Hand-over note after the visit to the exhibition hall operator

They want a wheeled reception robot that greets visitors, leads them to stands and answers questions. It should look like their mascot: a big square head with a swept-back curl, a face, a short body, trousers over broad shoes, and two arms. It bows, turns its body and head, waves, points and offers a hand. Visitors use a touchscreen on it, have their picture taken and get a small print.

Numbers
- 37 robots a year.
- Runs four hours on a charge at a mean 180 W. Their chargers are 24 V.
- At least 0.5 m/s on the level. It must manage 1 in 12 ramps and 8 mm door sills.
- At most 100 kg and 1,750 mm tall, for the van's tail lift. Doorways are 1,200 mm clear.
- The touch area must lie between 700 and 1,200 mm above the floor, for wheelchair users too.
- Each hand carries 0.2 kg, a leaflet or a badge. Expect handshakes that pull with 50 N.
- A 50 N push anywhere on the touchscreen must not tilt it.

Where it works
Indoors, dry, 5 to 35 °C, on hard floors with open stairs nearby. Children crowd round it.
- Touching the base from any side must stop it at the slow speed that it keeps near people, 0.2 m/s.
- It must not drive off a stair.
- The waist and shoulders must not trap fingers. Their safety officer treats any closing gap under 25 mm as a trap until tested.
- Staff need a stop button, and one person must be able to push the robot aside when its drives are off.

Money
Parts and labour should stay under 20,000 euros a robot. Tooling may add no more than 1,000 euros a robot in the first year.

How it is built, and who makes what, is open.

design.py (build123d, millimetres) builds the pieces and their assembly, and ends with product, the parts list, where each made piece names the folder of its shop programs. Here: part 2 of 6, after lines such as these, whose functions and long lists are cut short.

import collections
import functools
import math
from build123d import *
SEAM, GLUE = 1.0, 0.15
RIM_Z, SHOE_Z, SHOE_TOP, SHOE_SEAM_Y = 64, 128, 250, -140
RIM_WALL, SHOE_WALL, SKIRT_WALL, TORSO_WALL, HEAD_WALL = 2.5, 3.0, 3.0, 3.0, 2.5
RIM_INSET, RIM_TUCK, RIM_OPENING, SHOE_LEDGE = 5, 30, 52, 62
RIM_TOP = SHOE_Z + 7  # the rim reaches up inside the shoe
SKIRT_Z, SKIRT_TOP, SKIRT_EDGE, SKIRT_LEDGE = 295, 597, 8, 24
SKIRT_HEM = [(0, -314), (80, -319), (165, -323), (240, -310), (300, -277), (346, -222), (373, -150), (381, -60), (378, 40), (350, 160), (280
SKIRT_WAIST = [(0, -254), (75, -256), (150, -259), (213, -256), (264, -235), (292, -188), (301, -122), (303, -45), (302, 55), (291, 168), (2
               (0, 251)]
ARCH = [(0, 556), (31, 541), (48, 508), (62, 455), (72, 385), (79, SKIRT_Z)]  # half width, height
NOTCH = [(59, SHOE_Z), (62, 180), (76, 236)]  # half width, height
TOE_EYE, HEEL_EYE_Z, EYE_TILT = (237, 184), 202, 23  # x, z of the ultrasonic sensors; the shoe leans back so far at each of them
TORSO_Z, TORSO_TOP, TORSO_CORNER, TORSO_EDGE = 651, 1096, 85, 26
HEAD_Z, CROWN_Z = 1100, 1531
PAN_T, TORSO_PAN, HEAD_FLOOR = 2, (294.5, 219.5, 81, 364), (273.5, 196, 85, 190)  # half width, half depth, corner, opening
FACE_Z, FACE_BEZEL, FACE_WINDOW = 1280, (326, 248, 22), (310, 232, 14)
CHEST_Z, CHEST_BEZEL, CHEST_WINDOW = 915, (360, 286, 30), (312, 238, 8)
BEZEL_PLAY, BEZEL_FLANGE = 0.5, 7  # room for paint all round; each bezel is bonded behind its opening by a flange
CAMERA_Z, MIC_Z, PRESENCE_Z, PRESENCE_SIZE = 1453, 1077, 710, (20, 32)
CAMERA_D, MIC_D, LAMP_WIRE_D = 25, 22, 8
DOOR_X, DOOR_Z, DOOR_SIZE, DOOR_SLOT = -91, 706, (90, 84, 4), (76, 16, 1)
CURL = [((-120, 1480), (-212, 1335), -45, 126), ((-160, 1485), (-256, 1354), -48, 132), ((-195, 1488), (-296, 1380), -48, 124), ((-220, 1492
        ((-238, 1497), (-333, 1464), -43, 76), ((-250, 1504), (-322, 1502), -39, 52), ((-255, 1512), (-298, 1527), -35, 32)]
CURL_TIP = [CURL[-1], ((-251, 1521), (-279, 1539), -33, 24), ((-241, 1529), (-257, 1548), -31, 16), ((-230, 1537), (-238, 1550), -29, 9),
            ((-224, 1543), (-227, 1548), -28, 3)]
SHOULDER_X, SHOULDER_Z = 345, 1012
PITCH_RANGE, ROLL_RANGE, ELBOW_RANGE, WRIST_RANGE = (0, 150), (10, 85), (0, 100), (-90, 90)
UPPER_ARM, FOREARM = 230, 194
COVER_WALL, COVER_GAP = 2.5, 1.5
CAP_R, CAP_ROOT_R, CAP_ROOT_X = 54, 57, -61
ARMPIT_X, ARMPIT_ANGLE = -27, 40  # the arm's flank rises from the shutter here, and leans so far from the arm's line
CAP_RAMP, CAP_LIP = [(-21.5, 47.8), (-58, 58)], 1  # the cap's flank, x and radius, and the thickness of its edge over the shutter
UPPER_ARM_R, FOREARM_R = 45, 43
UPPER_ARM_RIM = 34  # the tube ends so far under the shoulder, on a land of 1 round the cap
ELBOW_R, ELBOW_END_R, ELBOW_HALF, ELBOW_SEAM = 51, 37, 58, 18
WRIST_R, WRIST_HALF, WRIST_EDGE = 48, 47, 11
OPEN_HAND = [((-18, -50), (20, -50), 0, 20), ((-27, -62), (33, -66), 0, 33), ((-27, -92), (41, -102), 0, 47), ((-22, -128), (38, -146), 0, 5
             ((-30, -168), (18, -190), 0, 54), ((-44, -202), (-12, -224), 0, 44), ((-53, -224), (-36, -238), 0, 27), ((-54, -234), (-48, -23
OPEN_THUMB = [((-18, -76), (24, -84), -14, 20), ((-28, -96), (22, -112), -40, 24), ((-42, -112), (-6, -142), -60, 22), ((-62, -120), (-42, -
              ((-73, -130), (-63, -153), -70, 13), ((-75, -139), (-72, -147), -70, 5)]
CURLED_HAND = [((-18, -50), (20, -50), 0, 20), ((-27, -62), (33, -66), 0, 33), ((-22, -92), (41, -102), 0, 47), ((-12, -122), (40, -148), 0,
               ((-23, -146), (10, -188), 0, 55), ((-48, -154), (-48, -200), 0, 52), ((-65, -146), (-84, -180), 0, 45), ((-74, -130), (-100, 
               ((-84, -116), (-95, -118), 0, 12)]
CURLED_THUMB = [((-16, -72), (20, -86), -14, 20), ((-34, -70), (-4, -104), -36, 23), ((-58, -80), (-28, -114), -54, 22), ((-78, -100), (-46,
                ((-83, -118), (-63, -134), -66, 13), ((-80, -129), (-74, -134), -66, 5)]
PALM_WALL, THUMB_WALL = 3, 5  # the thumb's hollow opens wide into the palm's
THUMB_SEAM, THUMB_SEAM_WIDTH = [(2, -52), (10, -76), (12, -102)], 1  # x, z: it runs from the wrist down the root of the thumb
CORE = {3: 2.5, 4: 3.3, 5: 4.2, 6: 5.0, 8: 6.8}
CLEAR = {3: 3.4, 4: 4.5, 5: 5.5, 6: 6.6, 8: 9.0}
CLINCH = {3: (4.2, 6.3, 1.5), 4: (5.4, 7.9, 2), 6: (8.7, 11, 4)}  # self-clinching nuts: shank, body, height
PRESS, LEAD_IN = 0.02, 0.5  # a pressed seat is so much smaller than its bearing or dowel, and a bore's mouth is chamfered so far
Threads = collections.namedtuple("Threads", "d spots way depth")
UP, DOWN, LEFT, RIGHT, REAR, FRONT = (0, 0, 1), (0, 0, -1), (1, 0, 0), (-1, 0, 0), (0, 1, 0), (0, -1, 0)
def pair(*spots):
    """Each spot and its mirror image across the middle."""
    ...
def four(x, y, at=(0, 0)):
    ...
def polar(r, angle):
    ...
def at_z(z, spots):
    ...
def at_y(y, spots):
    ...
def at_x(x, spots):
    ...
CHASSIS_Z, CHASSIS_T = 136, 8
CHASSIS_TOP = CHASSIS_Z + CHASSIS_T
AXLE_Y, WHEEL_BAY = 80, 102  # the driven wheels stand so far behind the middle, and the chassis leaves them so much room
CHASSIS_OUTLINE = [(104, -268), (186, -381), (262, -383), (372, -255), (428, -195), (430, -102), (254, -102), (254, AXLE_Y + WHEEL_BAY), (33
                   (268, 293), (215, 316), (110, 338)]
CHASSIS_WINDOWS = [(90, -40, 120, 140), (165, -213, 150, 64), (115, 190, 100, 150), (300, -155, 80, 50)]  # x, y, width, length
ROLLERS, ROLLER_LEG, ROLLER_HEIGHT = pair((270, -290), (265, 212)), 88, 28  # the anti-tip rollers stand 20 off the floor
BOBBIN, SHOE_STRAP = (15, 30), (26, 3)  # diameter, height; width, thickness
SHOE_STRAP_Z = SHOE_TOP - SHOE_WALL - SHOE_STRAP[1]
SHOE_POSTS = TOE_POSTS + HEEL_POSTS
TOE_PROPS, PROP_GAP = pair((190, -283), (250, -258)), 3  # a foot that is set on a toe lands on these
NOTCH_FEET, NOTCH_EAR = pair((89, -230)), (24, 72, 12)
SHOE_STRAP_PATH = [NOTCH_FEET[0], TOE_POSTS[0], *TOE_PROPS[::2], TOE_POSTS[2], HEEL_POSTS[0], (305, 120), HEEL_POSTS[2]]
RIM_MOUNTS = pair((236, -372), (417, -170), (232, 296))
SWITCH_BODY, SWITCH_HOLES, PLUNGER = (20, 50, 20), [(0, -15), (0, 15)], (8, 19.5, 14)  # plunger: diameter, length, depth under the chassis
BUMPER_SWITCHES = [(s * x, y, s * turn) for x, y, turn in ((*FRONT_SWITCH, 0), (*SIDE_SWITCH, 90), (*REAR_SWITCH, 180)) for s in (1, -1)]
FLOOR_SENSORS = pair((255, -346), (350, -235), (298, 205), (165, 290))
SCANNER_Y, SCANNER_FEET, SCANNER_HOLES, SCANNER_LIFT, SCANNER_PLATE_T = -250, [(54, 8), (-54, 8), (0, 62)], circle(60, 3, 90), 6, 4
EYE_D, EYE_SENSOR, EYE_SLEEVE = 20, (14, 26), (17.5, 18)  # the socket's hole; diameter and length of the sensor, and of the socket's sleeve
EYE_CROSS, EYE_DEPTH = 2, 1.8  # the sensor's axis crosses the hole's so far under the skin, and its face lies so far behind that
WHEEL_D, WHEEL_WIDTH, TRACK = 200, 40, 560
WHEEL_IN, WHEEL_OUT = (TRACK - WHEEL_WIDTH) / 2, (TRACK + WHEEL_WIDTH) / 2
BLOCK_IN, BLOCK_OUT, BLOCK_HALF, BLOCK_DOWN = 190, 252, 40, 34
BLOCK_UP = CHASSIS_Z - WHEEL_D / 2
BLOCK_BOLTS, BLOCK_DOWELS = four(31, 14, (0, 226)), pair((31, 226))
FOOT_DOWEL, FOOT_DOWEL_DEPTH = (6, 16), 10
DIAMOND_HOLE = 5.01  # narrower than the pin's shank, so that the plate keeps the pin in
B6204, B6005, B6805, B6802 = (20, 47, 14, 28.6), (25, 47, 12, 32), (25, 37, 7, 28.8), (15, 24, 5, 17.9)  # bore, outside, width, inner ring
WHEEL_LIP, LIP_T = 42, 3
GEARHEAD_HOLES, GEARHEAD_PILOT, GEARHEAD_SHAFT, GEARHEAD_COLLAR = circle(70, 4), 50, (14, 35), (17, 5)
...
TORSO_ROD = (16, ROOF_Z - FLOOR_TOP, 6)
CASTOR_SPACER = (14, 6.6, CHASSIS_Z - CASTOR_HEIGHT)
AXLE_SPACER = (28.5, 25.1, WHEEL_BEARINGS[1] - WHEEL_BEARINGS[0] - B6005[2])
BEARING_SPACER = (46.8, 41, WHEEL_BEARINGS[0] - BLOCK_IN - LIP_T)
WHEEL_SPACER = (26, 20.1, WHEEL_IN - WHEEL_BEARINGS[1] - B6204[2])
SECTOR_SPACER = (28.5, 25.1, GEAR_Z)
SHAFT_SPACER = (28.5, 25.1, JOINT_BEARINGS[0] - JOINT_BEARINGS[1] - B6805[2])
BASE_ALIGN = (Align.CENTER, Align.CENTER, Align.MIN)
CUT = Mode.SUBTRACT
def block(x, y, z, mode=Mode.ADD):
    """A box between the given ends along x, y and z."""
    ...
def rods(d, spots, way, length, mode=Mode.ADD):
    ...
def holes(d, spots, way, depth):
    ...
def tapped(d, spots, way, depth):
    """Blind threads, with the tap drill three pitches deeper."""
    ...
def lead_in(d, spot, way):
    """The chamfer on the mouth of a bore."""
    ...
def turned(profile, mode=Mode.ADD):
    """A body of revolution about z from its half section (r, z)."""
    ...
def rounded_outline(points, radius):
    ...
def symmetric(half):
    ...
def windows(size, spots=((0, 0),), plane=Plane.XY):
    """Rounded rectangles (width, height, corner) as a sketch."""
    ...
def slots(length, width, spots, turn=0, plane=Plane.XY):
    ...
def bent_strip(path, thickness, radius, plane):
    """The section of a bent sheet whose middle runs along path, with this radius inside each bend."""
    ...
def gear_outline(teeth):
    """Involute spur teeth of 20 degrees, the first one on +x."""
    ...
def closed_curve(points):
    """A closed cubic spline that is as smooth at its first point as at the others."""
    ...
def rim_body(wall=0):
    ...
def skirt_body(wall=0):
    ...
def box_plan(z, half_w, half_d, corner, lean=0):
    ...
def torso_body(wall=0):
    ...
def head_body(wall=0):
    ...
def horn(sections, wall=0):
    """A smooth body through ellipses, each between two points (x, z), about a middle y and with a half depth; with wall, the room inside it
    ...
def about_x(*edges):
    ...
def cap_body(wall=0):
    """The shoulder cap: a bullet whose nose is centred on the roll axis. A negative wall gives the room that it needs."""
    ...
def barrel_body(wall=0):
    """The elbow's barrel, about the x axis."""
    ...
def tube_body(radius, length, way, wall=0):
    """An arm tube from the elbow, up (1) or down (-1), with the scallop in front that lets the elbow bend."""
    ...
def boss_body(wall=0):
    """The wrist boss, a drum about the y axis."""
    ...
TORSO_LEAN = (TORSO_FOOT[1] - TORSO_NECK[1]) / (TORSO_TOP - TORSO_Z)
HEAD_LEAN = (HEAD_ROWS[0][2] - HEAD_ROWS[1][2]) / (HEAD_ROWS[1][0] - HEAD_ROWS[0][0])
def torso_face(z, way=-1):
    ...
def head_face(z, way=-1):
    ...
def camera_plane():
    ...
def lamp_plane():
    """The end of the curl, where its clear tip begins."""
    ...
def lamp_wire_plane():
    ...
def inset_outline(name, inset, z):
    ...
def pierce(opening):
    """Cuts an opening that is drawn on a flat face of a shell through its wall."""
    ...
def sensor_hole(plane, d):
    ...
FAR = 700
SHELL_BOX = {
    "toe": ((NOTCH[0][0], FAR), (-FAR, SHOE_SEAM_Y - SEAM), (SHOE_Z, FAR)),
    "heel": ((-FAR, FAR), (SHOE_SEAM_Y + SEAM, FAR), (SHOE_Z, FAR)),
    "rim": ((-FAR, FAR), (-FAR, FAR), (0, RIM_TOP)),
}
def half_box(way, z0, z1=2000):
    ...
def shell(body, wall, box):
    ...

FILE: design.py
def rim_opening():
    with BuildSketch(Plane.XY.offset(RIM_Z - 5)) as opening:
        add(inset_outline("sole", RIM_OPENING, 0))
        with Locations((0, FRONT_CASTOR_Y), (0, REAR_CASTOR_Y)):
            Circle(CASTOR_BAY)
    return opening.sketch


def make_bumper_rim():
    with BuildPart() as rim:
        shell(rim_body, RIM_WALL, SHELL_BOX["rim"])
        extrude(rim_opening(), 15, UP, mode=CUT)
        holes(CLEAR[5], at_z(RIM_Z - 1, RIM_MOUNTS), UP, 8)
    return rim.part


def gutter(way, inset, angle):
    """What lies so far inside the front (-1) or rear (1) gutter's outer edge, and within this angle of its middle."""
    width, depth, corner = FRONT_GUTTER
    plan = windows((width - 2 * inset, depth - 2 * inset, corner - inset)) if way < 0 else inset_outline("waist", SAFETY_EDGE_INSET + inset, 0)
    x, y = polar(2 * FAR, 90 - angle)
    return (plan.face() & Face(Wire.make_polygon([(0, 0), (way * x, way * y), (-way * x, way * y)]))).face()


def skirt_opening():
    with BuildSketch(Plane.XY.offset(SKIRT_TOP - 10)) as opening:
        for way in (-1, 1):
            add(gutter(way, -SEAM, SAFETY_EDGE_ANGLE + 1.5))
        fillet([v for v in opening.vertices() if abs(v.X) > POST_X], 6)
        add(inset_outline("waist", SKIRT_LEDGE, 0))
    return opening.sketch


def arch_outline(grow=0):
    """The trouser arch as seen from the front, run on below the hem."""
    half = [Vector(x + grow * (k > 0), -200, z + grow * (k == 0) + 0.6 * grow * (k == 1)) for k, (x, z) in enumerate(ARCH)]
    curve = [Vector(-p.X, p.Y, p.Z) for p in half[:0:-1]] + half
    below = [curve[-1], curve[-1] - Vector(0, 0, 20), curve[0] - Vector(0, 0, 20), curve[0]]
    return Face(Wire([Edge.make_spline(curve), *(Edge.make_line(a, b) for a, b in zip(below, below[1:]))]))


def skirt_vents():
    return slots(90, 8, [(x, z) for x in (-70, 70) for z in (440, 460, 480, 500)], plane=Plane.XZ.offset(-200))


def panel_openings():
    return windows((2 * PANEL_X + 44, 44, 20), [(0, PANEL_Z)], Plane.XZ.offset(-200))


def skirt_half(way, openings, bolts):
    with BuildPart() as skirt:
        add(skirt_body().cut(skirt_body(SKIRT_WALL)), clean=False)
        extrude(skirt_opening(), 20, UP, mode=CUT, clean=False)
        for opening in openings:
            extrude(opening, 200, (0, way, 0), mode=CUT, clean=False)
        block(*half_box(way, SKIRT_Z), mode=Mode.INTERSECT)
        holes(CLEAR[4], at_z(SKIRT_TOP + 1, bolts), DOWN, 6)
    return skirt.part


def make_skirt_front():
    return skirt_half(-1, [arch_outline()], SKIRT_BOLTS["front"])


def make_skirt_rear():
    return skirt_half(1, [skirt_vents(), panel_openings()], SKIRT_BOLTS["rear"])


SHOULDER_HOLE = FLANGE_D + 8
LUG_HEIGHTS = (FLOOR_TOP + LUG[2] / 2, ROOF_Z - LUG[2] / 2)


def torso_half_shell(way):
    shell(torso_body, TORSO_WALL, half_box(way, TORSO_Z, TORSO_TOP))
    holes(SHOULDER_HOLE, [(-FAR, 0, SHOULDER_Z)], LEFT, 2 * FAR)


def torso_front_openings():
    return [windows(CHEST_BEZEL, plane=torso_face(CHEST_Z)), windows(DOOR_SIZE, [(DOOR_X, 0)], torso_face(DOOR_Z)),
            slots(*PRESENCE_SIZE[::-1], [(0, 0)], 90, torso_face(PRESENCE_Z))]


def make_torso_front():
    with BuildPart() as torso:
        torso_half_shell(-1)
        for opening in torso_front_openings():
            pierce(opening)
        sensor_hole(torso_face(MIC_Z), MIC_D)
    return torso.part


def torso_rear_openings():
    """Hatch and loudspeaker slots"""
    return [windows(HATCH_OPENING, plane=torso_face(HATCH_Z, 1)), slots(70, 8, [(x, y) for x, _ in SPEAKERS for y in (-15, 0, 15)], plane=torso_face(FLOOR_TOP + 30, 1))]


def rear_lug_screws():
    """Where screws go through the torso's back into the lugs."""
    return [torso_face(z, 1) * Pos(x, 0) for z in LUG_HEIGHTS for x in (LUG_X, -LUG_X)]


def hatch_screws():
    return [torso_face(HATCH_Z, 1) * Pos(x, y) for x, y in HATCH_BOLTS]


def button_planes():
    """Stop and reset"""
    return [Plane(torso_face(STOP_Z, 1) * Pos(x, 0)) for x in (0, RESET_X)]


def make_torso_rear():
    with BuildPart() as torso:
        torso_half_shell(1)
        for opening in torso_rear_openings():
            pierce(opening)
        for plane in button_planes():
            sensor_hole(plane, STOP_D)
        for place in rear_lug_screws() + hatch_screws():
            sensor_hole(Plane(place), CLEAR[4])
    return torso.part


def face_opening():
    return windows(FACE_BEZEL, plane=head_face(FACE_Z))


def make_head_front():
    with BuildPart() as head:
        shell(head_body, HEAD_WALL, half_box(-1, HEAD_Z + PAN_T + GLUE))
        pierce(face_opening())
        sensor_hole(camera_plane(), CAMERA_D)
        sensor_hole(lamp_wire_plane(), LAMP_WIRE_D)
    return head.part


def head_lug_screws():
    return [head_face(HEAD_LUG_Z, 1) * Pos(x, 0) for x in (HEAD_LUG_X, -HEAD_LUG_X)]


def make_head_rear():
    with BuildPart() as head:
        shell(head_body, HEAD_WALL, half_box(1, HEAD_Z + PAN_T + GLUE))
        for place in head_lug_screws():
            sensor_hole(Plane(place), CLEAR[4])
        holes(CLEAR[4], [(*CROWN_BOLT, CROWN_Z + 2)], DOWN, 10)
    return head.part


# ------------------------------------------------------------------ trim
def make_curl():
    with BuildPart() as curl:
        add(horn(CURL).cut(horn(CURL[:-1], 3)), clean=False)
        add(head_body(-GLUE), mode=CUT, clean=False)
        end = lamp_plane()
        holes(5, [end.origin + end.z_dir], -end.z_dir, 30)
    return curl.part


def make_lamp_tip():
    with BuildPart() as tip:
        add(horn(CURL_TIP))
        end = lamp_plane()
        holes(6, [end.origin], end.z_dir, 1.1)
        holes(5.3, [end.origin], end.z_dir, 9)
    return tip.part


def make_arch():
    """The dark scoop between the trouser legs: a rim that is glued behind the skirt, and a shelf over the scanner."""
    lean = (SKIRT_WAIST[0][1] - SKIRT_HEM[0][1]) / (SKIRT_TOP - SKIRT_Z)

    def scoop(grow):
        rings = []
        for half_width, z in [(ARCH[-1][0], SKIRT_Z + 3.5 - grow), *ARCH[-2:0:-1], (6, ARCH[0][1] + grow)]:
            a, y = half_width + 1 + grow, SKIRT_HEM[0][1] + lean * (z - SKIRT_Z)
            rings.append(Wire([closed_curve([Vector(a * math.cos(t), y + (0.55 * half_width + 5 + grow) * math.sin(t), z)
                                             for t in map(math.radians, range(-90, 270, 30))])]))
        return Solid.make_loft(rings)

    with BuildPart() as arch:
        extrude(arch_outline(12), 200, FRONT)
        block((-FAR, FAR), (-FAR, 0), (SKIRT_Z, FAR), Mode.INTERSECT)
        add(skirt_body(SKIRT_WALL + 2.5), mode=CUT, clean=False)
        add(scoop(2.5), clean=False)
        add(scoop(0), mode=CUT, clean=False)
        add(skirt_body(SKIRT_WALL + GLUE), mode=Mode.INTERSECT, clean=False)
    return arch.part


def make_notch_cover():
    """Hangs by two ears from the shoe's straps, just over the rim."""
    foot, (width, length, height) = RIM_TOP + SEAM, NOTCH_EAR
    with BuildPart() as cover:
        with BuildSketch(Plane.XY.offset(foot)):
            with Locations((0, SCANNER_Y - 36)):
                Ellipse(82, 30)
                Ellipse(79, 27, mode=CUT)
                Rectangle(200, 100, align=(Align.CENTER, Align.MIN), mode=CUT)
        extrude(amount=NOTCH[-1][1] + 2 - foot)
        with BuildSketch(Plane.XY.offset(foot)):
            add(inset_outline("sole", 2, 0))
            with Locations((0, SCANNER_Y - 36)):
                Rectangle(2 * NOTCH[0][0] - 1, 100, align=(Align.CENTER, Align.MAX), mode=Mode.INTERSECT)
                Ellipse(80, 28, mode=CUT)
        extrude(amount=COVER_WALL, dir=UP)
        extrude(windows((width, length, 3), [(x, y + 10 - length / 2) for x, y in NOTCH_FEET], Plane.XY.offset(SHOE_STRAP_Z)), -height)
        holes(3.4, at_z(SHOE_STRAP_Z, NOTCH_FEET), DOWN, height)
    return cover.part


def make_eye_socket():
    """Sits square in the sloping shoe, and holds its sensor level"""
    level = Vector(0, -math.sin(math.radians(EYE_TILT)), math.cos(math.radians(EYE_TILT)))
    crossing = Vector(0, 0, -EYE_CROSS)
    with BuildPart() as socket:
        rods(EYE_SLEEVE[0], [crossing], -level, EYE_SLEEVE[1])
        split(bisect_by=Plane.XY.offset(-SHOE_WALL - SEAM), keep=Keep.BOTTOM)
        rods(EYE_D - 2 * GLUE, [(0, 0, -0.6)], DOWN, 9)
        holes(EYE_SENSOR[0] + 2 * GLUE, [crossing + level * 8], -level, 30)
    return socket.part


def grown(size, by):
    return size[0] + 2 * by, size[1] + 2 * by, size[2] + by


def bezel(outside, window, thickness, bevel):
    extrude(windows(grown(outside, -BEZEL_PLAY)), -thickness)
    extrude(windows(window), -thickness, mode=CUT)
    loft([windows(window, plane=Plane.XY.offset(-bevel)), windows(grown(window, bevel))], mode=CUT)


def make_chest_bezel():
    with BuildPart() as frame:
        bezel(CHEST_BEZEL, CHEST_WINDOW, CHEST_BEZEL_T, CHEST_BEVEL)
        with BuildSketch(Plane.XY.offset(-CHEST_BEZEL_PROUD - TORSO_WALL)):
            RectangleRounded(*grown(CHEST_BEZEL, BEZEL_FLANGE))
            RectangleRounded(*grown(CHEST_BEZEL, -2), mode=CUT)
        extrude(amount=CHEST_BEZEL_PROUD + TORSO_WALL - CHEST_BEZEL_T)
    return frame.part


def face_flange():
    """It is left off along the top, where the head begins to round over."""
    width, height, corner = grown(FACE_BEZEL, BEZEL_FLANGE)
    less = BEZEL_FLANGE + BEZEL_PLAY
    return windows((width, height - less, corner), [(0, -less / 2)])


def make_face_bezel():
    with BuildPart() as frame:
        bezel(FACE_BEZEL, FACE_WINDOW, FACE_BEZEL_T, FACE_BEVEL)
        with BuildSketch(Plane.XY.offset(-FACE_BEZEL_T)):
            add(face_flange())
            RectangleRounded(*grown(FACE_BEZEL, -1), mode=CUT)
        extrude(amount=FACE_BEZEL_T - HEAD_WALL - GLUE, dir=UP)
    return frame.part


def half_pan(half_w, half_d, corner, opening):
    """The front half; the rear one is the same, turned round."""
    with BuildPart() as pan:
        extrude(Face(box_plan(0, half_w, half_d, corner)), PAN_T, UP)
        holes(opening, [(0, 0, 0)], UP, PAN_T)
        block(*half_box(-1, 0), mode=Mode.INTERSECT)
    return pan.part


def make_torso_pan():
    return half_pan(*TORSO_PAN)


def make_head_floor():
    return half_pan(*HEAD_FLOOR)


def make_face_glass():
    with BuildPart() as glass:
        extrude(windows(grown(FACE_BEZEL, -1)), GLASS_T)
    return glass.part


def make_printer_door():
    with BuildPart() as door:
        extrude(windows(grown(DOOR_SIZE, -DOOR_PLAY)), TORSO_WALL)
        extrude(windows(DOOR_SLOT, [(0, 20)]), TORSO_WALL, mode=CUT)
    return door.part


def make_hatch():
    with BuildPart() as hatch:
        extrude(windows(HATCH), 3)
        holes(CLEAR[4], at_z(0, HATCH_BOLTS), UP, 3)
    return hatch.part


def make_hatch_strip():
    with BuildPart() as strip:
        extrude(windows((20, 160, 4)), 10)
        holes(3.4, [(0, y, 0) for _, y in HATCH_BOLTS[:2]], UP, 10)
    return strip.part


def make_torso_lug():
    """Its origin is on the shell's inside, which leans; y points into the torso. It is screwed to its plate first, and the shell is bonded to it in place."""
    width, depth, height = LUG
    with BuildPart() as lug:
        with BuildSketch(Plane.YZ):
            Polygon((-TORSO_LEAN * height / 2, -height / 2), (depth, -height / 2), (depth, height / 2), (TORSO_LEAN * height / 2, height / 2), align=None)
        extrude(amount=width / 2, both=True)
        chamfer(lug.faces().sort_by(Axis.Y)[-1].edges().filter_by(Axis.X), LUG_CHAMFER)
        extrude(slots(LUG_SLOT, CLEAR[4], [LUG_BOLT], 90), height / 2, both=True, mode=CUT)
        inward = Vector(0, 1, -TORSO_LEAN).normalized()
        holes(3.4, [-inward], inward, 16)
    return lug.part


def make_head_lug():
    """Reaches from under the head plate, below the screen, to the shell's inside."""
    reach, half = -head_face(HEAD_LUG_Z).origin.Y - HEAD_WALL - HEAD_LUG_BOLT, HEAD_PLATE_Z - HEAD_LUG_DROP - HEAD_LUG_Z
    with BuildPart() as lug:
        with BuildSketch(Plane.YZ):
            Polygon((-HEAD_LEAN * half, -half), (reach + 11, -half), (reach + 11, half), (HEAD_LEAN * half, half), align=None)
        extrude(amount=12, both=True)
        holes(3.4, [(0, reach, half)], DOWN, 2 * half)
        inward = Vector(0, 1, -HEAD_LEAN).normalized()
        holes(3.4, [-inward], inward, 17)
    return lug.part


def strip(width, length, thickness):
    with BuildPart() as part:
        extrude(windows((width, length, 3)), thickness)
    return part.part


def make_skirt_pad():
    return strip(*SKIRT_PAD)


def make_torso_rib():
    return strip(RIB[0], TORSO_RIB[1], RIB[1])


def make_head_rib():
    return strip(RIB[0], HEAD_RIB[1], RIB[1])


def make_crown_tab():
    with BuildPart() as tab:
        extrude(windows((30, 36, 6)), 10)
        holes(3.4, [(*CROWN_BOLT, 0)], UP, 10)
    return tab.part


# ------------------------------------------------------------------ arm covers, as on the left arm; the front is -y
SCREW_BOSS, BOSS_SHOULDER, BOSS_FLOOR = 9, 13, 4


def screw_bosses(spots, body, way, shoulder=None):
    """Bosses that meet at the seam, through the link's holes; the rear ones sink the screws' heads"""
    with BuildPart(mode=Mode.PRIVATE) as bosses:
        rods(SCREW_BOSS, at_y(0, spots), (0, way, 0), 70)
        if shoulder:
            rods(BOSS_SHOULDER, at_y(way * shoulder, spots), (0, way, 0), 40)
        add(body, mode=Mode.INTERSECT, clean=False)
    add(bosses.part, clean=False)
    if way < 0:
        holes(2.3, at_y(0, spots), FRONT, 14)
    else:
        holes(3.2, at_y(0, spots), REAR, BOSS_FLOOR)
        holes(6, at_y(BOSS_FLOOR, spots), REAR, 70)


def keep_half(way):
    block((-FAR, FAR), (0, way * FAR), (-FAR, FAR), Mode.INTERSECT)


CAP_SLOT = LINK_Y + LINK_T + 1.5


def wedge(start, end, half_width):
    """A sector about the roll axis, between two angles from straight down."""
    points = [(0, 0)] + [(90 * math.sin(a), -90 * math.cos(a)) for a in (math.radians(start + (end - start) * k / 4) for k in range(5))]
    return Solid.extrude(Face(Wire.make_polygon([(x, -half_width, z) for x, z in points])), (0, 2 * half_width, 0))


def under_cap(profile, half_width):
    """A ring about the pitch axis from its section (x, radius), as far as it lies under the yoke."""
    ring_body = about_x(*Wire.make_polygon([(x, 0, r) for x, r in profile]).edges())
    return ring_body & Solid.make_box(2 * FAR, 2 * half_width, FAR, Plane((-FAR, -half_width, -FAR)))


def cap_half(way):
    (x0, r0), (x1, r1) = CAP_RAMP
    lip = [(x0, r0 - CAP_LIP), (x0 - COVER_WALL, r0 - 2 * CAP_LIP), (x1, r1 - COVER_WALL), (x1, r1), (x0, r1)]
    with BuildPart() as cap:
        add(cap_body().cut(cap_body(COVER_WALL).cut(under_cap(lip, CAP_SLOT + COVER_WALL))))
        holes(FLANGE_D + 2, [(CAP_ROOT_X - 1, 0, 0)], LEFT, 5)
        add(under_cap([(-5, 40), (x0, 40), *CAP_RAMP, (-5, r1)], CAP_SLOT), mode=CUT)
        add(wedge(-15, ROLL_RANGE[1] + 29, CAP_SLOT), mode=CUT)
        keep_half(way)
        screw_bosses(CAP_BOSSES, cap_body(COVER_WALL / 2), way, YOKE_HALF)
    return cap.part


SHUTTER_R, SHUTTER_T = CAP_R - COVER_WALL - 1.2, 2
ARMPIT = Plane((ARMPIT_X, 0, -math.sqrt(SHUTTER_R ** 2 - ARMPIT_X ** 2)), z_dir=Vector(LEFT).rotate(Axis.Y, ARMPIT_ANGLE))


def barrel_side(wall, outer):
    """The barrel's part on one side of its seam; a negative wall gives the room that it needs."""
    cut = ELBOW_SEAM + (COVER_GAP / 2 if outer else -COVER_GAP / 2) * (1 if wall == 0 else -1)
    return barrel_body(wall).split(Plane.YZ.offset(cut), Keep.TOP if outer else Keep.BOTTOM)


def upper_arm_body(wall=0):
    lowest = Rot(0, ROLL_RANGE[0], 0)
    tube = tube_body(UPPER_ARM_R, UPPER_ARM - UPPER_ARM_RIM, 1, wall).cut(barrel_side(-COVER_GAP - wall, True))
    tube = max(tube.cut(Pos(0, 0, UPPER_ARM) * lowest * cap_body(-COVER_GAP - wall)).solids(), key=lambda s: s.volume)
    tube = tube.split(Plane(ARMPIT.origin + (0, 0, UPPER_ARM), z_dir=ARMPIT.z_dir).offset(wall), Keep.TOP)
    return Pos(0, 0, -UPPER_ARM) * tube.fuse(barrel_side(wall, False))


def upper_arm_half(way):
    with BuildPart() as cover:
        add(upper_arm_body().cut(upper_arm_body(COVER_WALL)), clean=False)
        block((ARMPIT_X - 0.5, 21), (0.7 - CAP_SLOT, CAP_SLOT - 0.7), (-70, -20), CUT)
        keep_half(way)
        screw_bosses(UPPER_BOSSES, Pos(0, 0, -UPPER_ARM) * tube_body(UPPER_ARM_R, UPPER_ARM, 1, COVER_WALL / 2), way, LINK_Y + LINK_T)
    return cover.part


def make_shutter():
    """Turns with the upper arm under the cap, and closes the cap's slot above the arm."""
    outside, foot = SHUTTER_R, ROLL_SERVO_X + 2.5
    with BuildPart() as shutter:
        add(wedge(15, 108, CAP_SLOT + 3))
        block((ROLL_SERVO_X + 0.6, FAR), (-FAR, FAR), (-FAR, FAR), Mode.INTERSECT)
        Sphere(outside - SHUTTER_T, rotation=(90, 0, 0), mode=CUT)
        block((ROLL_SERVO_X, foot), (-14, 14), (-CAP_R, SHUTTER_BOLT[2] + 5))
        Sphere(outside, rotation=(90, 0, 0), mode=Mode.INTERSECT)
        holes(CLEAR[3], [SHUTTER_BOLT], LEFT, 3)
        holes(6.5, [(foot, *SHUTTER_BOLT[1:])], LEFT, outside)
    return shutter.part


def make_armpit_shutter():
    """Turns with the upper arm between the yoke's cheeks, and closes the cap's slot under the arm; the servos' lead runs behind it"""
    half, foot = YOKE_GAP - 0.7, ARMPIT_BOLTS[0][1] - 6
    with BuildPart() as shutter:
        add(Rot(0, ROLL_RANGE[0], 0) * cap_body(0.5 - COVER_GAP))
        block((ARMPIT_X, -ROLL_SERVO_X), (-half, half), (foot, 0))
        split(bisect_by=ARMPIT)
        Sphere(SHUTTER_R, rotation=(90, 0, 0))
        Sphere(SHUTTER_R - SHUTTER_T, rotation=(90, 0, 0), mode=CUT)
        block((-FAR, -ROLL_SERVO_X), (-half, half), (foot, FAR), Mode.INTERSECT)
        split(bisect_by=Plane(Rot(0, ROLL_RANGE[1], 0) * Plane.YZ.offset(CAP_RAMP[0][0] - SHUTTER_T).location))  # with the arm right up it still laps the cap's edge
        block((-ROLL_SERVO_X - LEAD_WAY, -ROLL_SERVO_X), (-LEAD_WAY / 2, LEAD_WAY / 2), (foot, 0), CUT)
        extrude(slots(60, LEAD_WAY, [(0, 30 - LEAD_WAY / 2)], 90, Plane(Rot(0, ROLL_RANGE[0], 0) * Plane.YZ.location)), -CAP_R, mode=CUT)
        holes(CLEAR[3], at_x(ARMPIT_X, ARMPIT_BOLTS), LEFT, -ARMPIT_X)
    return shutter.part


def forearm_body(wall=0):
    tube = tube_body(FOREARM_R, FOREARM, -1, wall).cut(barrel_side(-COVER_GAP - wall, False))
    return max(tube.solids(), key=lambda s: s.volume).fuse(barrel_side(wall, True), Pos(0, 0, -FOREARM) * boss_body(wall))


def forearm_half(way):
    screws = [(x, z - FOREARM) for x, z in WRIST_SCREWS]
    with BuildPart() as cover:
        add(forearm_body().cut(forearm_body(COVER_WALL)), clean=False)
        holes(39, [(0, 0, -FOREARM - 30)], DOWN, 30)
        keep_half(way)
        screw_bosses([FOREARM_BOSS], tube_body(FOREARM_R, FOREARM, -1, COVER_WALL / 2), way)
        rods(11, at_y(way * 20, screws), (0, way, 0), WRIST_HALF - 21)
        holes(CLEAR[3], at_y(way * 20, screws), (0, way, 0), 30)
        holes(7.5, at_y(way * (WRIST_HALF - 7), screws), (0, way, 0), 10)
    return cover.part


def thumb_seam(palm, thumb):
    """A groove, as deep as it is wide."""
    line = Wire([Edge.make_three_point_arc(*at_y(-10, THUMB_SEAM))])
    blade = Solid.extrude(Face(line.offset_2d(THUMB_SEAM_WIDTH / 2)), (0, -80, 0))
    return blade.cut(horn(palm, THUMB_SEAM_WIDTH)).cut(horn(thumb, THUMB_SEAM_WIDTH))


def hand(palm, thumb):
    with BuildPart() as mitten:
        add(horn(palm).fuse(horn(thumb)), clean=False)
        add(thumb_seam(palm, thumb), mode=CUT, clean=False)
        rods(36, [(0, 0, HAND_Z)], DOWN, 16.5)
        add(horn(palm[1:-1], PALM_WALL), mode=CUT, clean=False)
        add(horn(thumb[:-1], THUMB_WALL), mode=CUT, clean=False)
        holes(25.4, [(0, 0, HAND_Z)], DOWN, 30.5)
        holes(CLEAR[4], [(0, 0, HAND_SCREW_Z)], REAR, 20)
        holes(8, [(0, 17, HAND_SCREW_Z)], REAR, 30)
    return mitten.part


def make_left_cap_front():
    return cap_half(-1)


def make_left_cap_rear():
    return cap_half(1)


def make_left_upper_arm_front():
    return upper_arm_half(-1)


def make_left_upper_arm_rear():
    return upper_arm_half(1)


def make_left_forearm_front():
    return forearm_half(-1)


def make_left_forearm_rear():
    return forearm_half(1)


def make_left_hand():
    return hand(CURLED_HAND, CURLED_THUMB)


# The right arm's frame is the left one's turned half round, so its covers are mirrored front to rear
def make_right_cap_front():
    return mirror(cap_half(-1), Plane.XZ)


def make_right_cap_rear():
    return mirror(cap_half(1), Plane.XZ)


def make_right_upper_arm_front():
    return mirror(upper_arm_half(-1), Plane.XZ)


def make_right_upper_arm_rear():
    return mirror(upper_arm_half(1), Plane.XZ)


def make_right_forearm_front():
    return mirror(forearm_half(-1), Plane.XZ)


def make_right_forearm_rear():
    return mirror(forearm_half(1), Plane.XZ)


def make_right_hand():
    return mirror(hand(OPEN_HAND, OPEN_THUMB), Plane.XZ)


# ------------------------------------------------------------------ chassis and frame
def through(d, spots, thickness):
    holes(d, at_z(0, spots), UP, thickness)


def around(places, spots):
    """A hole pattern repeated at each place."""
    return [(place[0] + x, place[1] + y) for place in places for x, y in spots]


WHEEL_BLOCK_BOLTS = pair(*[(z, AXLE_Y + y) for y, z in BLOCK_BOLTS])
WHEEL_BLOCK_DOWELS, WHEEL_BLOCK_PINS = [[(side * z, AXLE_Y + side * y) for side in (1, -1)] for y, z in BLOCK_DOWELS]
STRAP_BOLTS = pair(*[(STRAP_BOLT_X, y) for y in STRAP_Y])
SCANNER_BOLTS = around([(0, SCANNER_Y)], SCANNER_FEET)
FRONT_CASTOR_BOLTS = around([(0, FRONT_CASTOR_Y)], CASTOR_HOLES)
SWITCH_BOLTS = [tuple((Pos(x, y) * Rot(0, 0, turn) * Pos(*spot)).position)[:2] for x, y, turn in BUMPER_SWITCHES for spot in SWITCH_HOLES]
TRAY_FRONT, TRAY_REAR = BATTERY_AT[1] - BATTERY[1] / 2 - PAD_GAP, BATTERY_AT[1] + BATTERY[1] / 2
BATTERY_STOP_Y = TRAY_REAR + BATTERY_STOP[1] / 2 + 0.25
BATTERY_STOP_BOLTS = pair((BATTERY_STOP_X, BATTERY_STOP_Y))
SUNK_HEAD = 2.24  # ISO 10642: diameters across


def make_chassis():
    with BuildPart() as chassis:
        extrude(rounded_outline(symmetric(CHASSIS_OUTLINE), 12), CHASSIS_T)
        for x, y, width, length in CHASSIS_WINDOWS:
            extrude(windows((width, length, 18), pair((x, y))), CHASSIS_T, mode=CUT)
        through(CLEAR[8], POSTS + ROLLERS + WHEEL_BLOCK_BOLTS, CHASSIS_T)
        through(CLEAR[5], SHOE_POSTS + TOE_PROPS + RIM_MOUNTS, CHASSIS_T)
        with Locations(*at_z(CHASSIS_T, PIVOT_BOLTS)):
            CounterSinkHole(CLEAR[5] / 2, SUNK_HEAD * 5 / 2, CHASSIS_T, 90)
        through(FOOT_DOWEL[0] + PRESS / 2, WHEEL_BLOCK_DOWELS, CHASSIS_T)
        through(DIAMOND_HOLE, WHEEL_BLOCK_PINS, CHASSIS_T)
        through(12, FLOOR_SENSORS, CHASSIS_T)  # M12 x 1
        through(8, SPRINGS, CHASSIS_T)
        through(6, FRONT_CASTOR_BOLTS, CHASSIS_T)
        through(5, STRAP_BOLTS + BATTERY_STOP_BOLTS, CHASSIS_T)
        through(4, SCANNER_BOLTS + SWITCH_BOLTS, CHASSIS_T)
    return chassis.part


def make_shoe_strap():
    """Ties a toe to the heel, under their ledge; the right one is the left one turned over."""
    width, thickness = SHOE_STRAP
    with BuildPart() as strap:
        extrude(Face(Wire.make_polygon(SHOE_STRAP_PATH, close=False).offset_2d(width / 2)), thickness, UP)
        through(CLEAR[5], SHOE_POSTS[::2], thickness)
        through(CLEAR[4], NOTCH_FEET[:1], thickness)
    return strap.part

GEARHEAD_THREADS, BLOCK_THREADS = Threads(5, at_z(BLOCK_IN, GEARHEAD_HOLES), UP, 10), Threads(8, at_y(BLOCK_UP, BLOCK_BOLTS), FRONT, 14)


def make_wheel_block():
    """The 6005 and the 6204 sit in one bore, between a lip and a spacer on the gearhead's pilot."""
    with BuildPart() as housing:
        block((-BLOCK_HALF, BLOCK_HALF), (-BLOCK_DOWN, BLOCK_UP), (BLOCK_IN, BLOCK_OUT))
        holes(WHEEL_LIP, [(0, 0, BLOCK_IN)], UP, BLOCK_OUT - BLOCK_IN)
        holes(B6204[1], [(0, 0, BLOCK_IN)], UP, BLOCK_OUT - LIP_T - BLOCK_IN)
        holes(GEARHEAD_PILOT, [(0, 0, BLOCK_IN)], UP, LIP_T)
        lead_in(GEARHEAD_PILOT, (0, 0, BLOCK_IN), UP)
        lead_in(B6204[1], (0, 0, BLOCK_IN + LIP_T), UP)
        tapped(*GEARHEAD_THREADS)
        tapped(*BLOCK_THREADS)
        holes(FOOT_DOWEL[0] - PRESS, at_y(BLOCK_UP, BLOCK_DOWELS), FRONT, FOOT_DOWEL_DEPTH + 2)
    return housing.part


WHEEL_KEY_Z = TRACK / 2
MOTOR_KEY, MOTOR_KEYWAY = (5, 25), (9.3, 28)  # DIN 6885, on the gearhead's shaft: width, length; depth from the axis, length
KEYWAY_END, KEYWAY_RELIEF = AXLE_START + MOTOR_KEYWAY[1], 6  # the broach runs out into a cross hole through one wall


def make_axle():
    with BuildPart() as axle:
        turned(AXLE_PROFILE)
        extrude(slots(WHEEL_KEY[1], WHEEL_KEY[0], [(0, WHEEL_KEY_Z)], 90, Plane.YZ.offset(10 - WHEEL_KEY[2])), 5, mode=CUT)
        block((0, MOTOR_KEYWAY[0]), (-MOTOR_KEY[0] / 2, MOTOR_KEY[0] / 2), (AXLE_START, KEYWAY_END), CUT)
        holes(KEYWAY_RELIEF, [(0, 0, KEYWAY_END)], LEFT, B6005[0])
        tapped(AXLE_THREAD[0], [(0, 0, WHEEL_OUT - 1)], DOWN, AXLE_THREAD[1])
    return axle.part


def spacer_profile(outside, bore, length):
    return [(bore / 2, 0), (outside / 2, 0), (outside / 2, length), (bore / 2, length)]


def spacer(size):
    with BuildPart() as ring:
        turned(spacer_profile(*size))
    return ring.part


def make_axle_spacer():
    return spacer(AXLE_SPACER)


def make_bearing_spacer():
    return spacer(BEARING_SPACER)


def make_wheel_spacer():
    return spacer(WHEEL_SPACER)


def make_castor_spacer():
    return spacer(CASTOR_SPACER)


def make_sector_spacer():
    return spacer(SECTOR_SPACER)


def make_shaft_spacer():
    return spacer(SHAFT_SPACER)


def post(d, length, thread):
    with BuildPart() as bar:
        Cylinder(d / 2, length, align=BASE_ALIGN)
        tapped(thread, [(0, 0, 0)], UP, 2 * thread)
        tapped(thread, [(0, 0, length)], DOWN, 2 * thread)
    return bar.part


def make_shoe_post():
    return post(*SHOE_POST)


def make_toe_prop():
    return post(*TOE_PROP)


def make_rim_post():
    return post(*RIM_POST)


def make_roller_post():
    return post(*ROLLER_POST)


def make_torso_rod():
    return post(*TORSO_ROD)


SWING_PATH = [(-SWING_HALF + SWING_T / 2, SWING_SIDE[0]), (-SWING_HALF + SWING_T / 2, CASTOR_HEIGHT + SWING_T / 2),
              (SWING_HALF - SWING_T / 2, CASTOR_HEIGHT + SWING_T / 2), (SWING_HALF - SWING_T / 2, SWING_SIDE[0])]
REAR_CASTOR_BOLTS = around([(0, REAR_CASTOR_Y)], CASTOR_HOLES)


def make_swing_arm():
    with BuildPart() as arm:
        extrude(bent_strip(SWING_PATH, SWING_T, SWING_T, Plane.XZ.offset(-SWING_ENDS[1])), SWING_ENDS[1] - SWING_ENDS[0], FRONT)
        with BuildSketch(Plane.YZ):
            Polygon((SWING_Y + 20, SWING_SIDE[0]), (SWING_ENDS[1], SWING_SIDE[1]), (SWING_ENDS[1], SWING_SIDE[0]), align=None)
        extrude(amount=SWING_HALF, both=True, mode=CUT)
        holes(SWING_PIN[0] + 0.1, [(-SWING_HALF, SWING_Y, SWING_Z)], LEFT, 2 * SWING_HALF)
        holes(CLINCH[6][0], at_z(CASTOR_HEIGHT, REAR_CASTOR_BOLTS), UP, SWING_T)
        holes(SPRING_GUIDE[0] + 4, at_z(CASTOR_HEIGHT, SPRINGS), UP, SWING_T)
    return arm.part


PIVOT_BLOCK = (2 * (SWING_HALF - SWING_T - PIVOT_BUSH_FLANGE[1]) - SWING_PLAY, 20, 30)
PIVOT_MOUTHS = [((way * PIVOT_BLOCK[0] / 2, 0, SWING_Z - CHASSIS_Z + PIVOT_BLOCK[2] / 2), (-way, 0, 0)) for way in (1, -1)]
PIVOT_BORE = PIVOT_BUSH[0] - PRESS
PIVOT_THREADS = Threads(5, [(x, 0, PIVOT_BLOCK[2] / 2) for x, _ in PIVOT_BOLTS], DOWN, 12.5)


def make_pivot_block():
    with BuildPart() as pivot:
        Box(*PIVOT_BLOCK)
        for spot, way in PIVOT_MOUTHS:
            holes(PIVOT_BORE, [spot], way, PIVOT_BLOCK[0] / 2)
            lead_in(PIVOT_BORE, spot, way)
        tapped(*PIVOT_THREADS)
    return pivot.part


def make_castor_spring():
    return spacer((SPRING["outer"], SPRING["outer"] - 2 * SPRING["wire"], SPRING["fitted_length"]))


TRAY_PATH = [(TRAY_FRONT - TRAY_T / 2, TRAY_LIP), (TRAY_FRONT - TRAY_T / 2, TRAY_T / 2), (TRAY_REAR, TRAY_T / 2)]
STRAP_X, STRAP_Z = BATTERY_AT[0] + BATTERY[0] / 2 + PAD_GAP, BATTERY[2] + PAD_GAP  # inside
STRAP_PATH = symmetric([(TRAY_HALF, STRAP_T / 2), (STRAP_X + STRAP_T / 2, STRAP_T / 2), (STRAP_X + STRAP_T / 2, STRAP_Z + STRAP_T / 2)])


def make_battery_tray():
    with BuildPart() as tray:
        extrude(bent_strip(TRAY_PATH, TRAY_T, TRAY_T, Plane.YZ), TRAY_HALF, both=True)
        extrude(windows((*CHASSIS_WINDOWS[0][2:], 18), pair(CHASSIS_WINDOWS[0][:2])), TRAY_T, mode=CUT)
        through(CLEAR[5], STRAP_BOLTS, TRAY_T)
    return tray.part


def make_battery_stop():
    with BuildPart() as stop:
        Box(*BATTERY_STOP, align=BASE_ALIGN)
        through(CLEAR[5], pair((BATTERY_STOP_X, 0)), BATTERY_STOP[2])
    return stop.part


def make_battery_strap():
    with BuildPart() as strap:
        extrude(bent_strip(STRAP_PATH, STRAP_T, STRAP_T, Plane.XZ), STRAP_WIDTH / 2, both=True)
        through(CLEAR[5], pair((STRAP_BOLT_X, 0)), STRAP_T)
    return strap.part


def make_scanner_plate():
    with BuildPart() as plate:
        extrude(rounded_outline(symmetric([(30, -30), (63, -2), (63, 18), (12, 72)]), 6), SCANNER_PLATE_T)
        through(CLEAR[4], SCANNER_FEET + SCANNER_HOLES, SCANNER_PLATE_T)
    return plate.part


def bar_outline():
    """Slotted profile 30 x 30 with 8 mm slots."""
    side = [(15, -15), (15, -4), (12.8, -4), (12.8, -8.2), (10.2, -8.2), (6, -4), (6, 4), (10.2, 8.2), (12.8, 8.2), (12.8, 4), (15, 4)]
    return [point for turn in range(4) for point in [((x, y), (-y, x), (-x, -y), (y, -x))[turn] for x, y in side]]


POST_LENGTH, SIDE_RAIL_LENGTH, CROSS_RAIL_LENGTH = WAIST_TRAY_Z - CHASSIS_TOP, 2 * POST_Y - BAR, 2 * POST_X - BAR
POST_HOLES = [(BAR_HOLE, [(0, -BAR / 2, z - CHASSIS_TOP) for z in SIDE_RAILS], REAR, BAR), (BAR_HOLE, [(-BAR / 2, 0, CROSS_RAIL - CHASSIS_TOP)], LEFT, BAR)]


def slotted_bar(length):
    with BuildSketch() as section:
        Polygon(*bar_outline(), align=None)
        Circle(CORE[8] / 2, mode=CUT)
    extrude(section.sketch, length)
    holes(8, [(0, 0, 0)], UP, BAR_THREAD)
    holes(8, [(0, 0, length)], DOWN, BAR_THREAD)


def make_frame_post():
    with BuildPart() as bar:
        slotted_bar(POST_LENGTH)
        for group in POST_HOLES:
            holes(*group)
    return bar.part


def make_side_rail():
    with BuildPart() as bar:
        slotted_bar(SIDE_RAIL_LENGTH)
    return bar.part


def make_cross_rail():
    with BuildPart() as bar:
        slotted_bar(CROSS_RAIL_LENGTH)
    return bar.part


def board_holes(size):
    """At the corners, and half way along a long board."""
    x, y = size[0] / 2 - BOARD_MARGIN, size[1] / 2 - BOARD_MARGIN
    return four(x, y) + (pair((x, 0)) if size[1] > 150 else [])


EAR_OUTLINE = [EAR_TIP, (EAR[0], EAR_TIP[1]), EAR, (270, EAR[1])]
SHELF_OUTLINE = [(240, -185), (270, -155), *((x, -y) for x, y in EAR_OUTLINE[::-1]), *EAR_OUTLINE, (270, 175), (160, 255), (70, 255), (70, SHELF_REAR + 10)]
SHELF_PATH = [(SHELF_OUTLINE[0][1], SHELF_T / 2), (SHELF_REAR - SHELF_T / 2, SHELF_T / 2), (SHELF_REAR - SHELF_T / 2, 55)]
SHELF_STANDOFFS = around([POWER_BOARD_AT], board_holes(POWER_BOARD)) + around([BASE_DRIVER_AT], board_holes(DRIVER_BOARD))
SHELF_UNIT_BOLTS = around([COMPUTER_AT], COMPUTER_HOLES) + around(AMPLIFIERS, AMPLIFIER_HOLES) + around([CONTACTOR_AT, FUSE_AT], UNIT_HOLES)


def make_shelf():
    with BuildPart() as shelf:
        extrude(bent_strip(SHELF_PATH, SHELF_T, SHELF_T, Plane.YZ), EAR_TIP[0] + 1, both=True)
        extrude(rounded_outline(symmetric(SHELF_OUTLINE), 2), 60, UP, mode=Mode.INTERSECT)
        extrude(windows((BAR + 2, BAR + 2, 1), POSTS), SHELF_T, mode=CUT)
        extrude(slots(54, 8, around(FANS, FAN_GRILLE)), SHELF_T, mode=CUT)
        through(LOOM_D, [LOOM_HOLE], SHELF_T)
        through(CLEAR[5], SHELF_BOLTS, SHELF_T)
        through(CLINCH[4][0], SHELF_UNIT_BOLTS + around(FANS, FAN_HOLES), SHELF_T)
        through(CLINCH[3][0], SHELF_STANDOFFS, SHELF_T)
        holes(PANEL_D, [(x, SHELF_REAR, z - SHELF_Z) for x, z in PANEL_SPOTS], FRONT, SHELF_T)
    return shelf.part


BOW_FEET = [(side * (BOW_FACE - z), x) for side, spots in ((1, BOW_FOOT_HOLES), (-1, FOOT_HOLES)) for x, z in spots]
BOW_DOWELS, BOW_PINS = [[(side * (BOW_FACE - z), -side * x) for side in (1, -1)] for x, z in FOOT_DOWELS]


def make_deck():
    with BuildPart() as deck:
        extrude(windows((2 * POST_X + BAR, 124, 8)), DECK_T)
        extrude(windows((150, 64, 20)), DECK_T, mode=CUT)
        through(CLEAR[5], DECK_BOLTS + BOW_FEET, DECK_T)
        through(FOOT_DOWEL[0] + PRESS / 2, BOW_DOWELS, DECK_T)
        through(DIAMOND_HOLE, BOW_PINS, DECK_T)
    return deck.part


def make_waist_tray():
    with BuildPart() as tray:
        extrude(inset_outline("waist", 9, 0), WAIST_TRAY_T, UP)
        extrude(rounded_outline(symmetric([(165, -170), (165, -122), (228, -122), (228, 122), (165, 122), (165, 170)]), 12), WAIST_TRAY_T, UP, mode=CUT)
        through(CLEAR[8], POSTS, WAIST_TRAY_T)
        through(BELLOWS_HOLE, BELLOWS_BOLTS, WAIST_TRAY_T)
        through(10, SAFETY_EDGE_LEADS, WAIST_TRAY_T)
        through(4, SKIRT_BOLTS["front"] + SKIRT_BOLTS["rear"], WAIST_TRAY_T)
    return tray.part


# ------------------------------------------------------------------ the joint unit
HOUSING_CORNER, POCKET_D = 5, MOTOR_D + 2
KEEPER_THREADS = Threads(3, at_z(0, KEEPER_HOLES), DOWN, 7)
STOP_PIN_SEAT, STOP_PIN_DEPTH, WHEEL_STOP_AT = STOP_PIN[0] - PRESS, STOP_PIN[1] - STOP_PIN_PROUD, [-v for v in STOP_PIN_AT]
BACK_THREADS, FOOT_THREADS = Threads(5, at_z(-HOUSING_T, BACK_HOLES), UP, 10), Threads(5, at_y(-HOUSING_FOOT, FOOT_HOLES), REAR, 10)
BOW_FOOT_THREADS = FOOT_THREADS._replace(spots=at_y(-HOUSING_FOOT, BOW_FOOT_HOLES))
FOOT_DOWEL_SEATS = (FOOT_DOWEL[0] - PRESS, at_y(-HOUSING_FOOT, FOOT_DOWELS), REAR, FOOT_DOWEL_DEPTH + 2)
BOW_STOP_DEPTH = BOW_STOP_PIN[1] - GEAR_TOP
BRIDGE_THREADS, BRIDGE_DOWEL_PROUD = Threads(4, at_z(0, BRIDGE_BOLTS), DOWN, 11), BRIDGE_DOWEL[1] - BRIDGE_DOWEL_DEPTH


def housing_outline():
    with BuildSketch() as outline:
        with Locations((0, (HOUSING_TOP - HOUSING_FOOT) / 2)):
            Rectangle(2 * HOUSING_HALF, HOUSING_TOP + HOUSING_FOOT)
        fillet(outline.vertices().group_by(Axis.Y)[-1], HOUSING_CORNER)
    return outline.sketch


def housing_body(outline, motor):
    """Both 6805 bearings sit in one bore, which is cut in one set-up with the motor's pilot."""
    extrude(outline, HOUSING_T, DOWN)
    holes(JOINT_LIP, [(0, 0, 0)], DOWN, HOUSING_T)
    holes(JOINT_SEAT, [(0, 0, 0)], DOWN, -JOINT_BEARINGS[1])
    lead_in(JOINT_SEAT, (0, 0, 0), DOWN)
    holes(MOTOR_PILOT, [(*motor, 0)], DOWN, HOUSING_WALL)
    holes(POCKET_D, [(*motor, -HOUSING_WALL)], DOWN, HOUSING_T)
    holes(CLEAR[4], at_z(0, around([motor], MOTOR_HOLES)), DOWN, HOUSING_WALL)
    holes(*FOOT_DOWEL_SEATS)
    tapped(*KEEPER_THREADS)


def make_joint_housing():
    with BuildPart() as housing:
        housing_body(housing_outline(), (0, -CENTRES))
        holes(STOP_PIN_SEAT, [(*STOP_PIN_AT, 0)], DOWN, STOP_PIN_DEPTH + 2)
        holes(BRIDGE_DOWEL[0] - PRESS, at_z(0, BRIDGE_DOWELS), DOWN, BRIDGE_DOWEL_DEPTH + 2)
        tapped(*BRIDGE_THREADS)
        tapped(*BACK_THREADS)
        tapped(*FOOT_THREADS)
    return housing.part


def bridge_outline():
    return windows((2 * HOUSING_HALF, BRIDGE_WIDTH, 3), [(0, -CENTRES)])


def make_pinion_bridge():
    with BuildPart() as bridge:
        extrude(bridge_outline(), BRIDGE_TOP)
        block((-BRIDGE_SPAN / 2, BRIDGE_SPAN / 2), (-FAR, FAR), (0, BRIDGE_Z), CUT)
        through(BRIDGE_LIP, [(0, -CENTRES)], BRIDGE_TOP)
        through(BRIDGE_SEAT, [(0, -CENTRES)], PINION_TOP)
        lead_in(BRIDGE_SEAT, (0, -CENTRES, BRIDGE_Z), UP)
        through(CLEAR[4], BRIDGE_BOLTS, BRIDGE_TOP)
        holes(BRIDGE_DOWEL[0] + PRESS / 2, at_z(0, BRIDGE_DOWELS), UP, BRIDGE_DOWEL_PROUD + 2)
    return bridge.part


def make_bow_housing():
    with BuildPart() as housing:
        housing_body(rounded_outline(BOW_HOUSING, HOUSING_CORNER), BOW_MOTOR_AT)
        for d, spot in BOW_HOUSING_HOLES:
            holes(d, [(*spot, 0)], DOWN, HOUSING_T)
        holes(BOW_STOP_PIN[0] - PRESS, [(*BOW_STOP_AT, 0)], DOWN, BOW_STOP_DEPTH + 2)
        tapped(*BOW_FOOT_THREADS)
    return housing.part


SECTOR_T = GEAR_TOP - GEAR_Z


def sector_blank():
    """The sector before its teeth are cut, lying on the face that meets the shaft's flange."""
    first, last = [360 * (k - 0.5) / SECTOR_TEETH for k in (SECTOR_CUT.start, SECTOR_CUT.stop)]
    middle, tip = (first + last) / 2, MODULE * (SECTOR_TEETH + 2) / 2
    back, ahead = [stop + math.degrees(math.asin(BOW_STOP_PIN[0] / 2 / BOW_STOP_R)) for stop in BOW_STOP]
    with BuildPart() as blank:
        with BuildSketch():
            with BuildLine():
                hub = ThreePointArc(*(polar(SECTOR_HUB_R, middle + turn) for turn in (90, 180, 270)))
                rim = ThreePointArc(*(polar(tip, angle) for angle in (first, middle, last)))
                Polyline(hub @ 1, polar(tip - 6, first), rim @ 0)
                Polyline(rim @ 1, polar(tip - 6, last), hub @ 0)
            make_face()
        extrude(amount=SECTOR_T, dir=UP)
        near, far = SECTOR_WINDOW
        extrude(rounded_outline([polar(r, turn - BOW_MOTOR_ANGLE) for r, turn in ((near, -ahead), (far, -ahead), (far, back), (near, back))], 5), SECTOR_T, UP, mode=CUT)
        through(SPIGOT_D, [(0, 0)], SECTOR_T)
        lead_in(SPIGOT_D, (0, 0, 0), UP)
        through(5, FLANGE_HOLES, SECTOR_T)
        through(DOWEL[0], [(DOWEL_R, 0)], SECTOR_T)
    return blank.part


def make_bow_sector():
    with BuildPart() as sector:
        add(sector_blank())
        extrude(gear_outline(SECTOR_TEETH), SECTOR_T, UP, mode=Mode.INTERSECT)
    return sector.part


def make_joint_shaft():
    with BuildPart() as shaft:
        turned(SHAFT_PROFILE)
        turned([(r, JOINT_BEARINGS[1] - z) for r, z in ((CLIP[0] / 2, 0), (13, 0), (13, CLIP[2]), (CLIP[0] / 2, CLIP[2]))], CUT)
        holes(CLEAR[5], at_z(GEAR_TOP, FLANGE_HOLES), UP, FLANGE_Z - GEAR_TOP)
        holes(DOWEL[0] - PRESS, [(DOWEL_R, 0, GEAR_TOP)], UP, FLANGE_Z - GEAR_TOP)
    return shaft.part


def make_gear_wheel():
    with BuildPart() as gear:
        turned(GEAR_PROFILE)
        extrude(gear_outline(GEAR_TEETH), GEAR_TOP, UP, mode=Mode.INTERSECT)
        holes(5, at_z(GEAR_Z, FLANGE_HOLES), UP, GEAR_TOP - GEAR_Z)
        through(DOWEL[0], [(DOWEL_R, 0)], GEAR_TOP)
        through(STOP_PIN_SEAT, [WHEEL_STOP_AT], GEAR_TOP)
    return gear.part


def make_idler_hub():
    with BuildPart() as hub:
        turned(IDLER_PROFILE)
        holes(5, at_z(GEAR_Z, FLANGE_HOLES), UP, GEAR_TOP - GEAR_Z)
        through(DOWEL[0], [(DOWEL_R, 0)], GEAR_TOP)
    return hub.part


PINION_KEYWAY = (3, 6.4)  # DIN 6885: width, depth from the axis


def make_pinion():
    with BuildPart() as pinion:
        turned(PINION_PROFILE)
        extrude(gear_outline(PINION_TEETH), PINION_TOP, UP, mode=Mode.INTERSECT)
        block((0, PINION_KEYWAY[1]), (-PINION_KEYWAY[0] / 2, PINION_KEYWAY[0] / 2), (0, PINION_TOP), CUT)
    return pinion.part


# ------------------------------------------------------------------ waist, torso and head frames
CHEEK_THREADS = Threads(5, [(x, WAIST_Z - BOW_Z, CHEEK_T / 2) for x in CHEEK_BOLTS], FRONT, 11)


def make_waist_cheek(stock=0):
    """Its top edge is milled to height from the pilot, out of so much stock."""
    rise = WAIST_Z - BOW_Z
    with BuildPart() as cheek:
        with BuildSketch() as outline:
            Polygon((-48, rise + stock), (-48, rise - 18), (-24, -28), (24, -28), (48, rise - 18), (48, rise + stock), align=None)
            fillet(outline.vertices().group_by(Axis.Y)[0], 18)
        extrude(amount=CHEEK_T, dir=UP)
        through(SPIGOT_D, [(0, 0)], CHEEK_T)
        lead_in(SPIGOT_D, (0, 0, 0), UP)
        through(CLEAR[5], FLANGE_HOLES, CHEEK_T)
        through(DOWEL[0], [(DOWEL_R, 0)], CHEEK_T)
        if not stock:
            tapped(*CHEEK_THREADS)
    return cheek.part
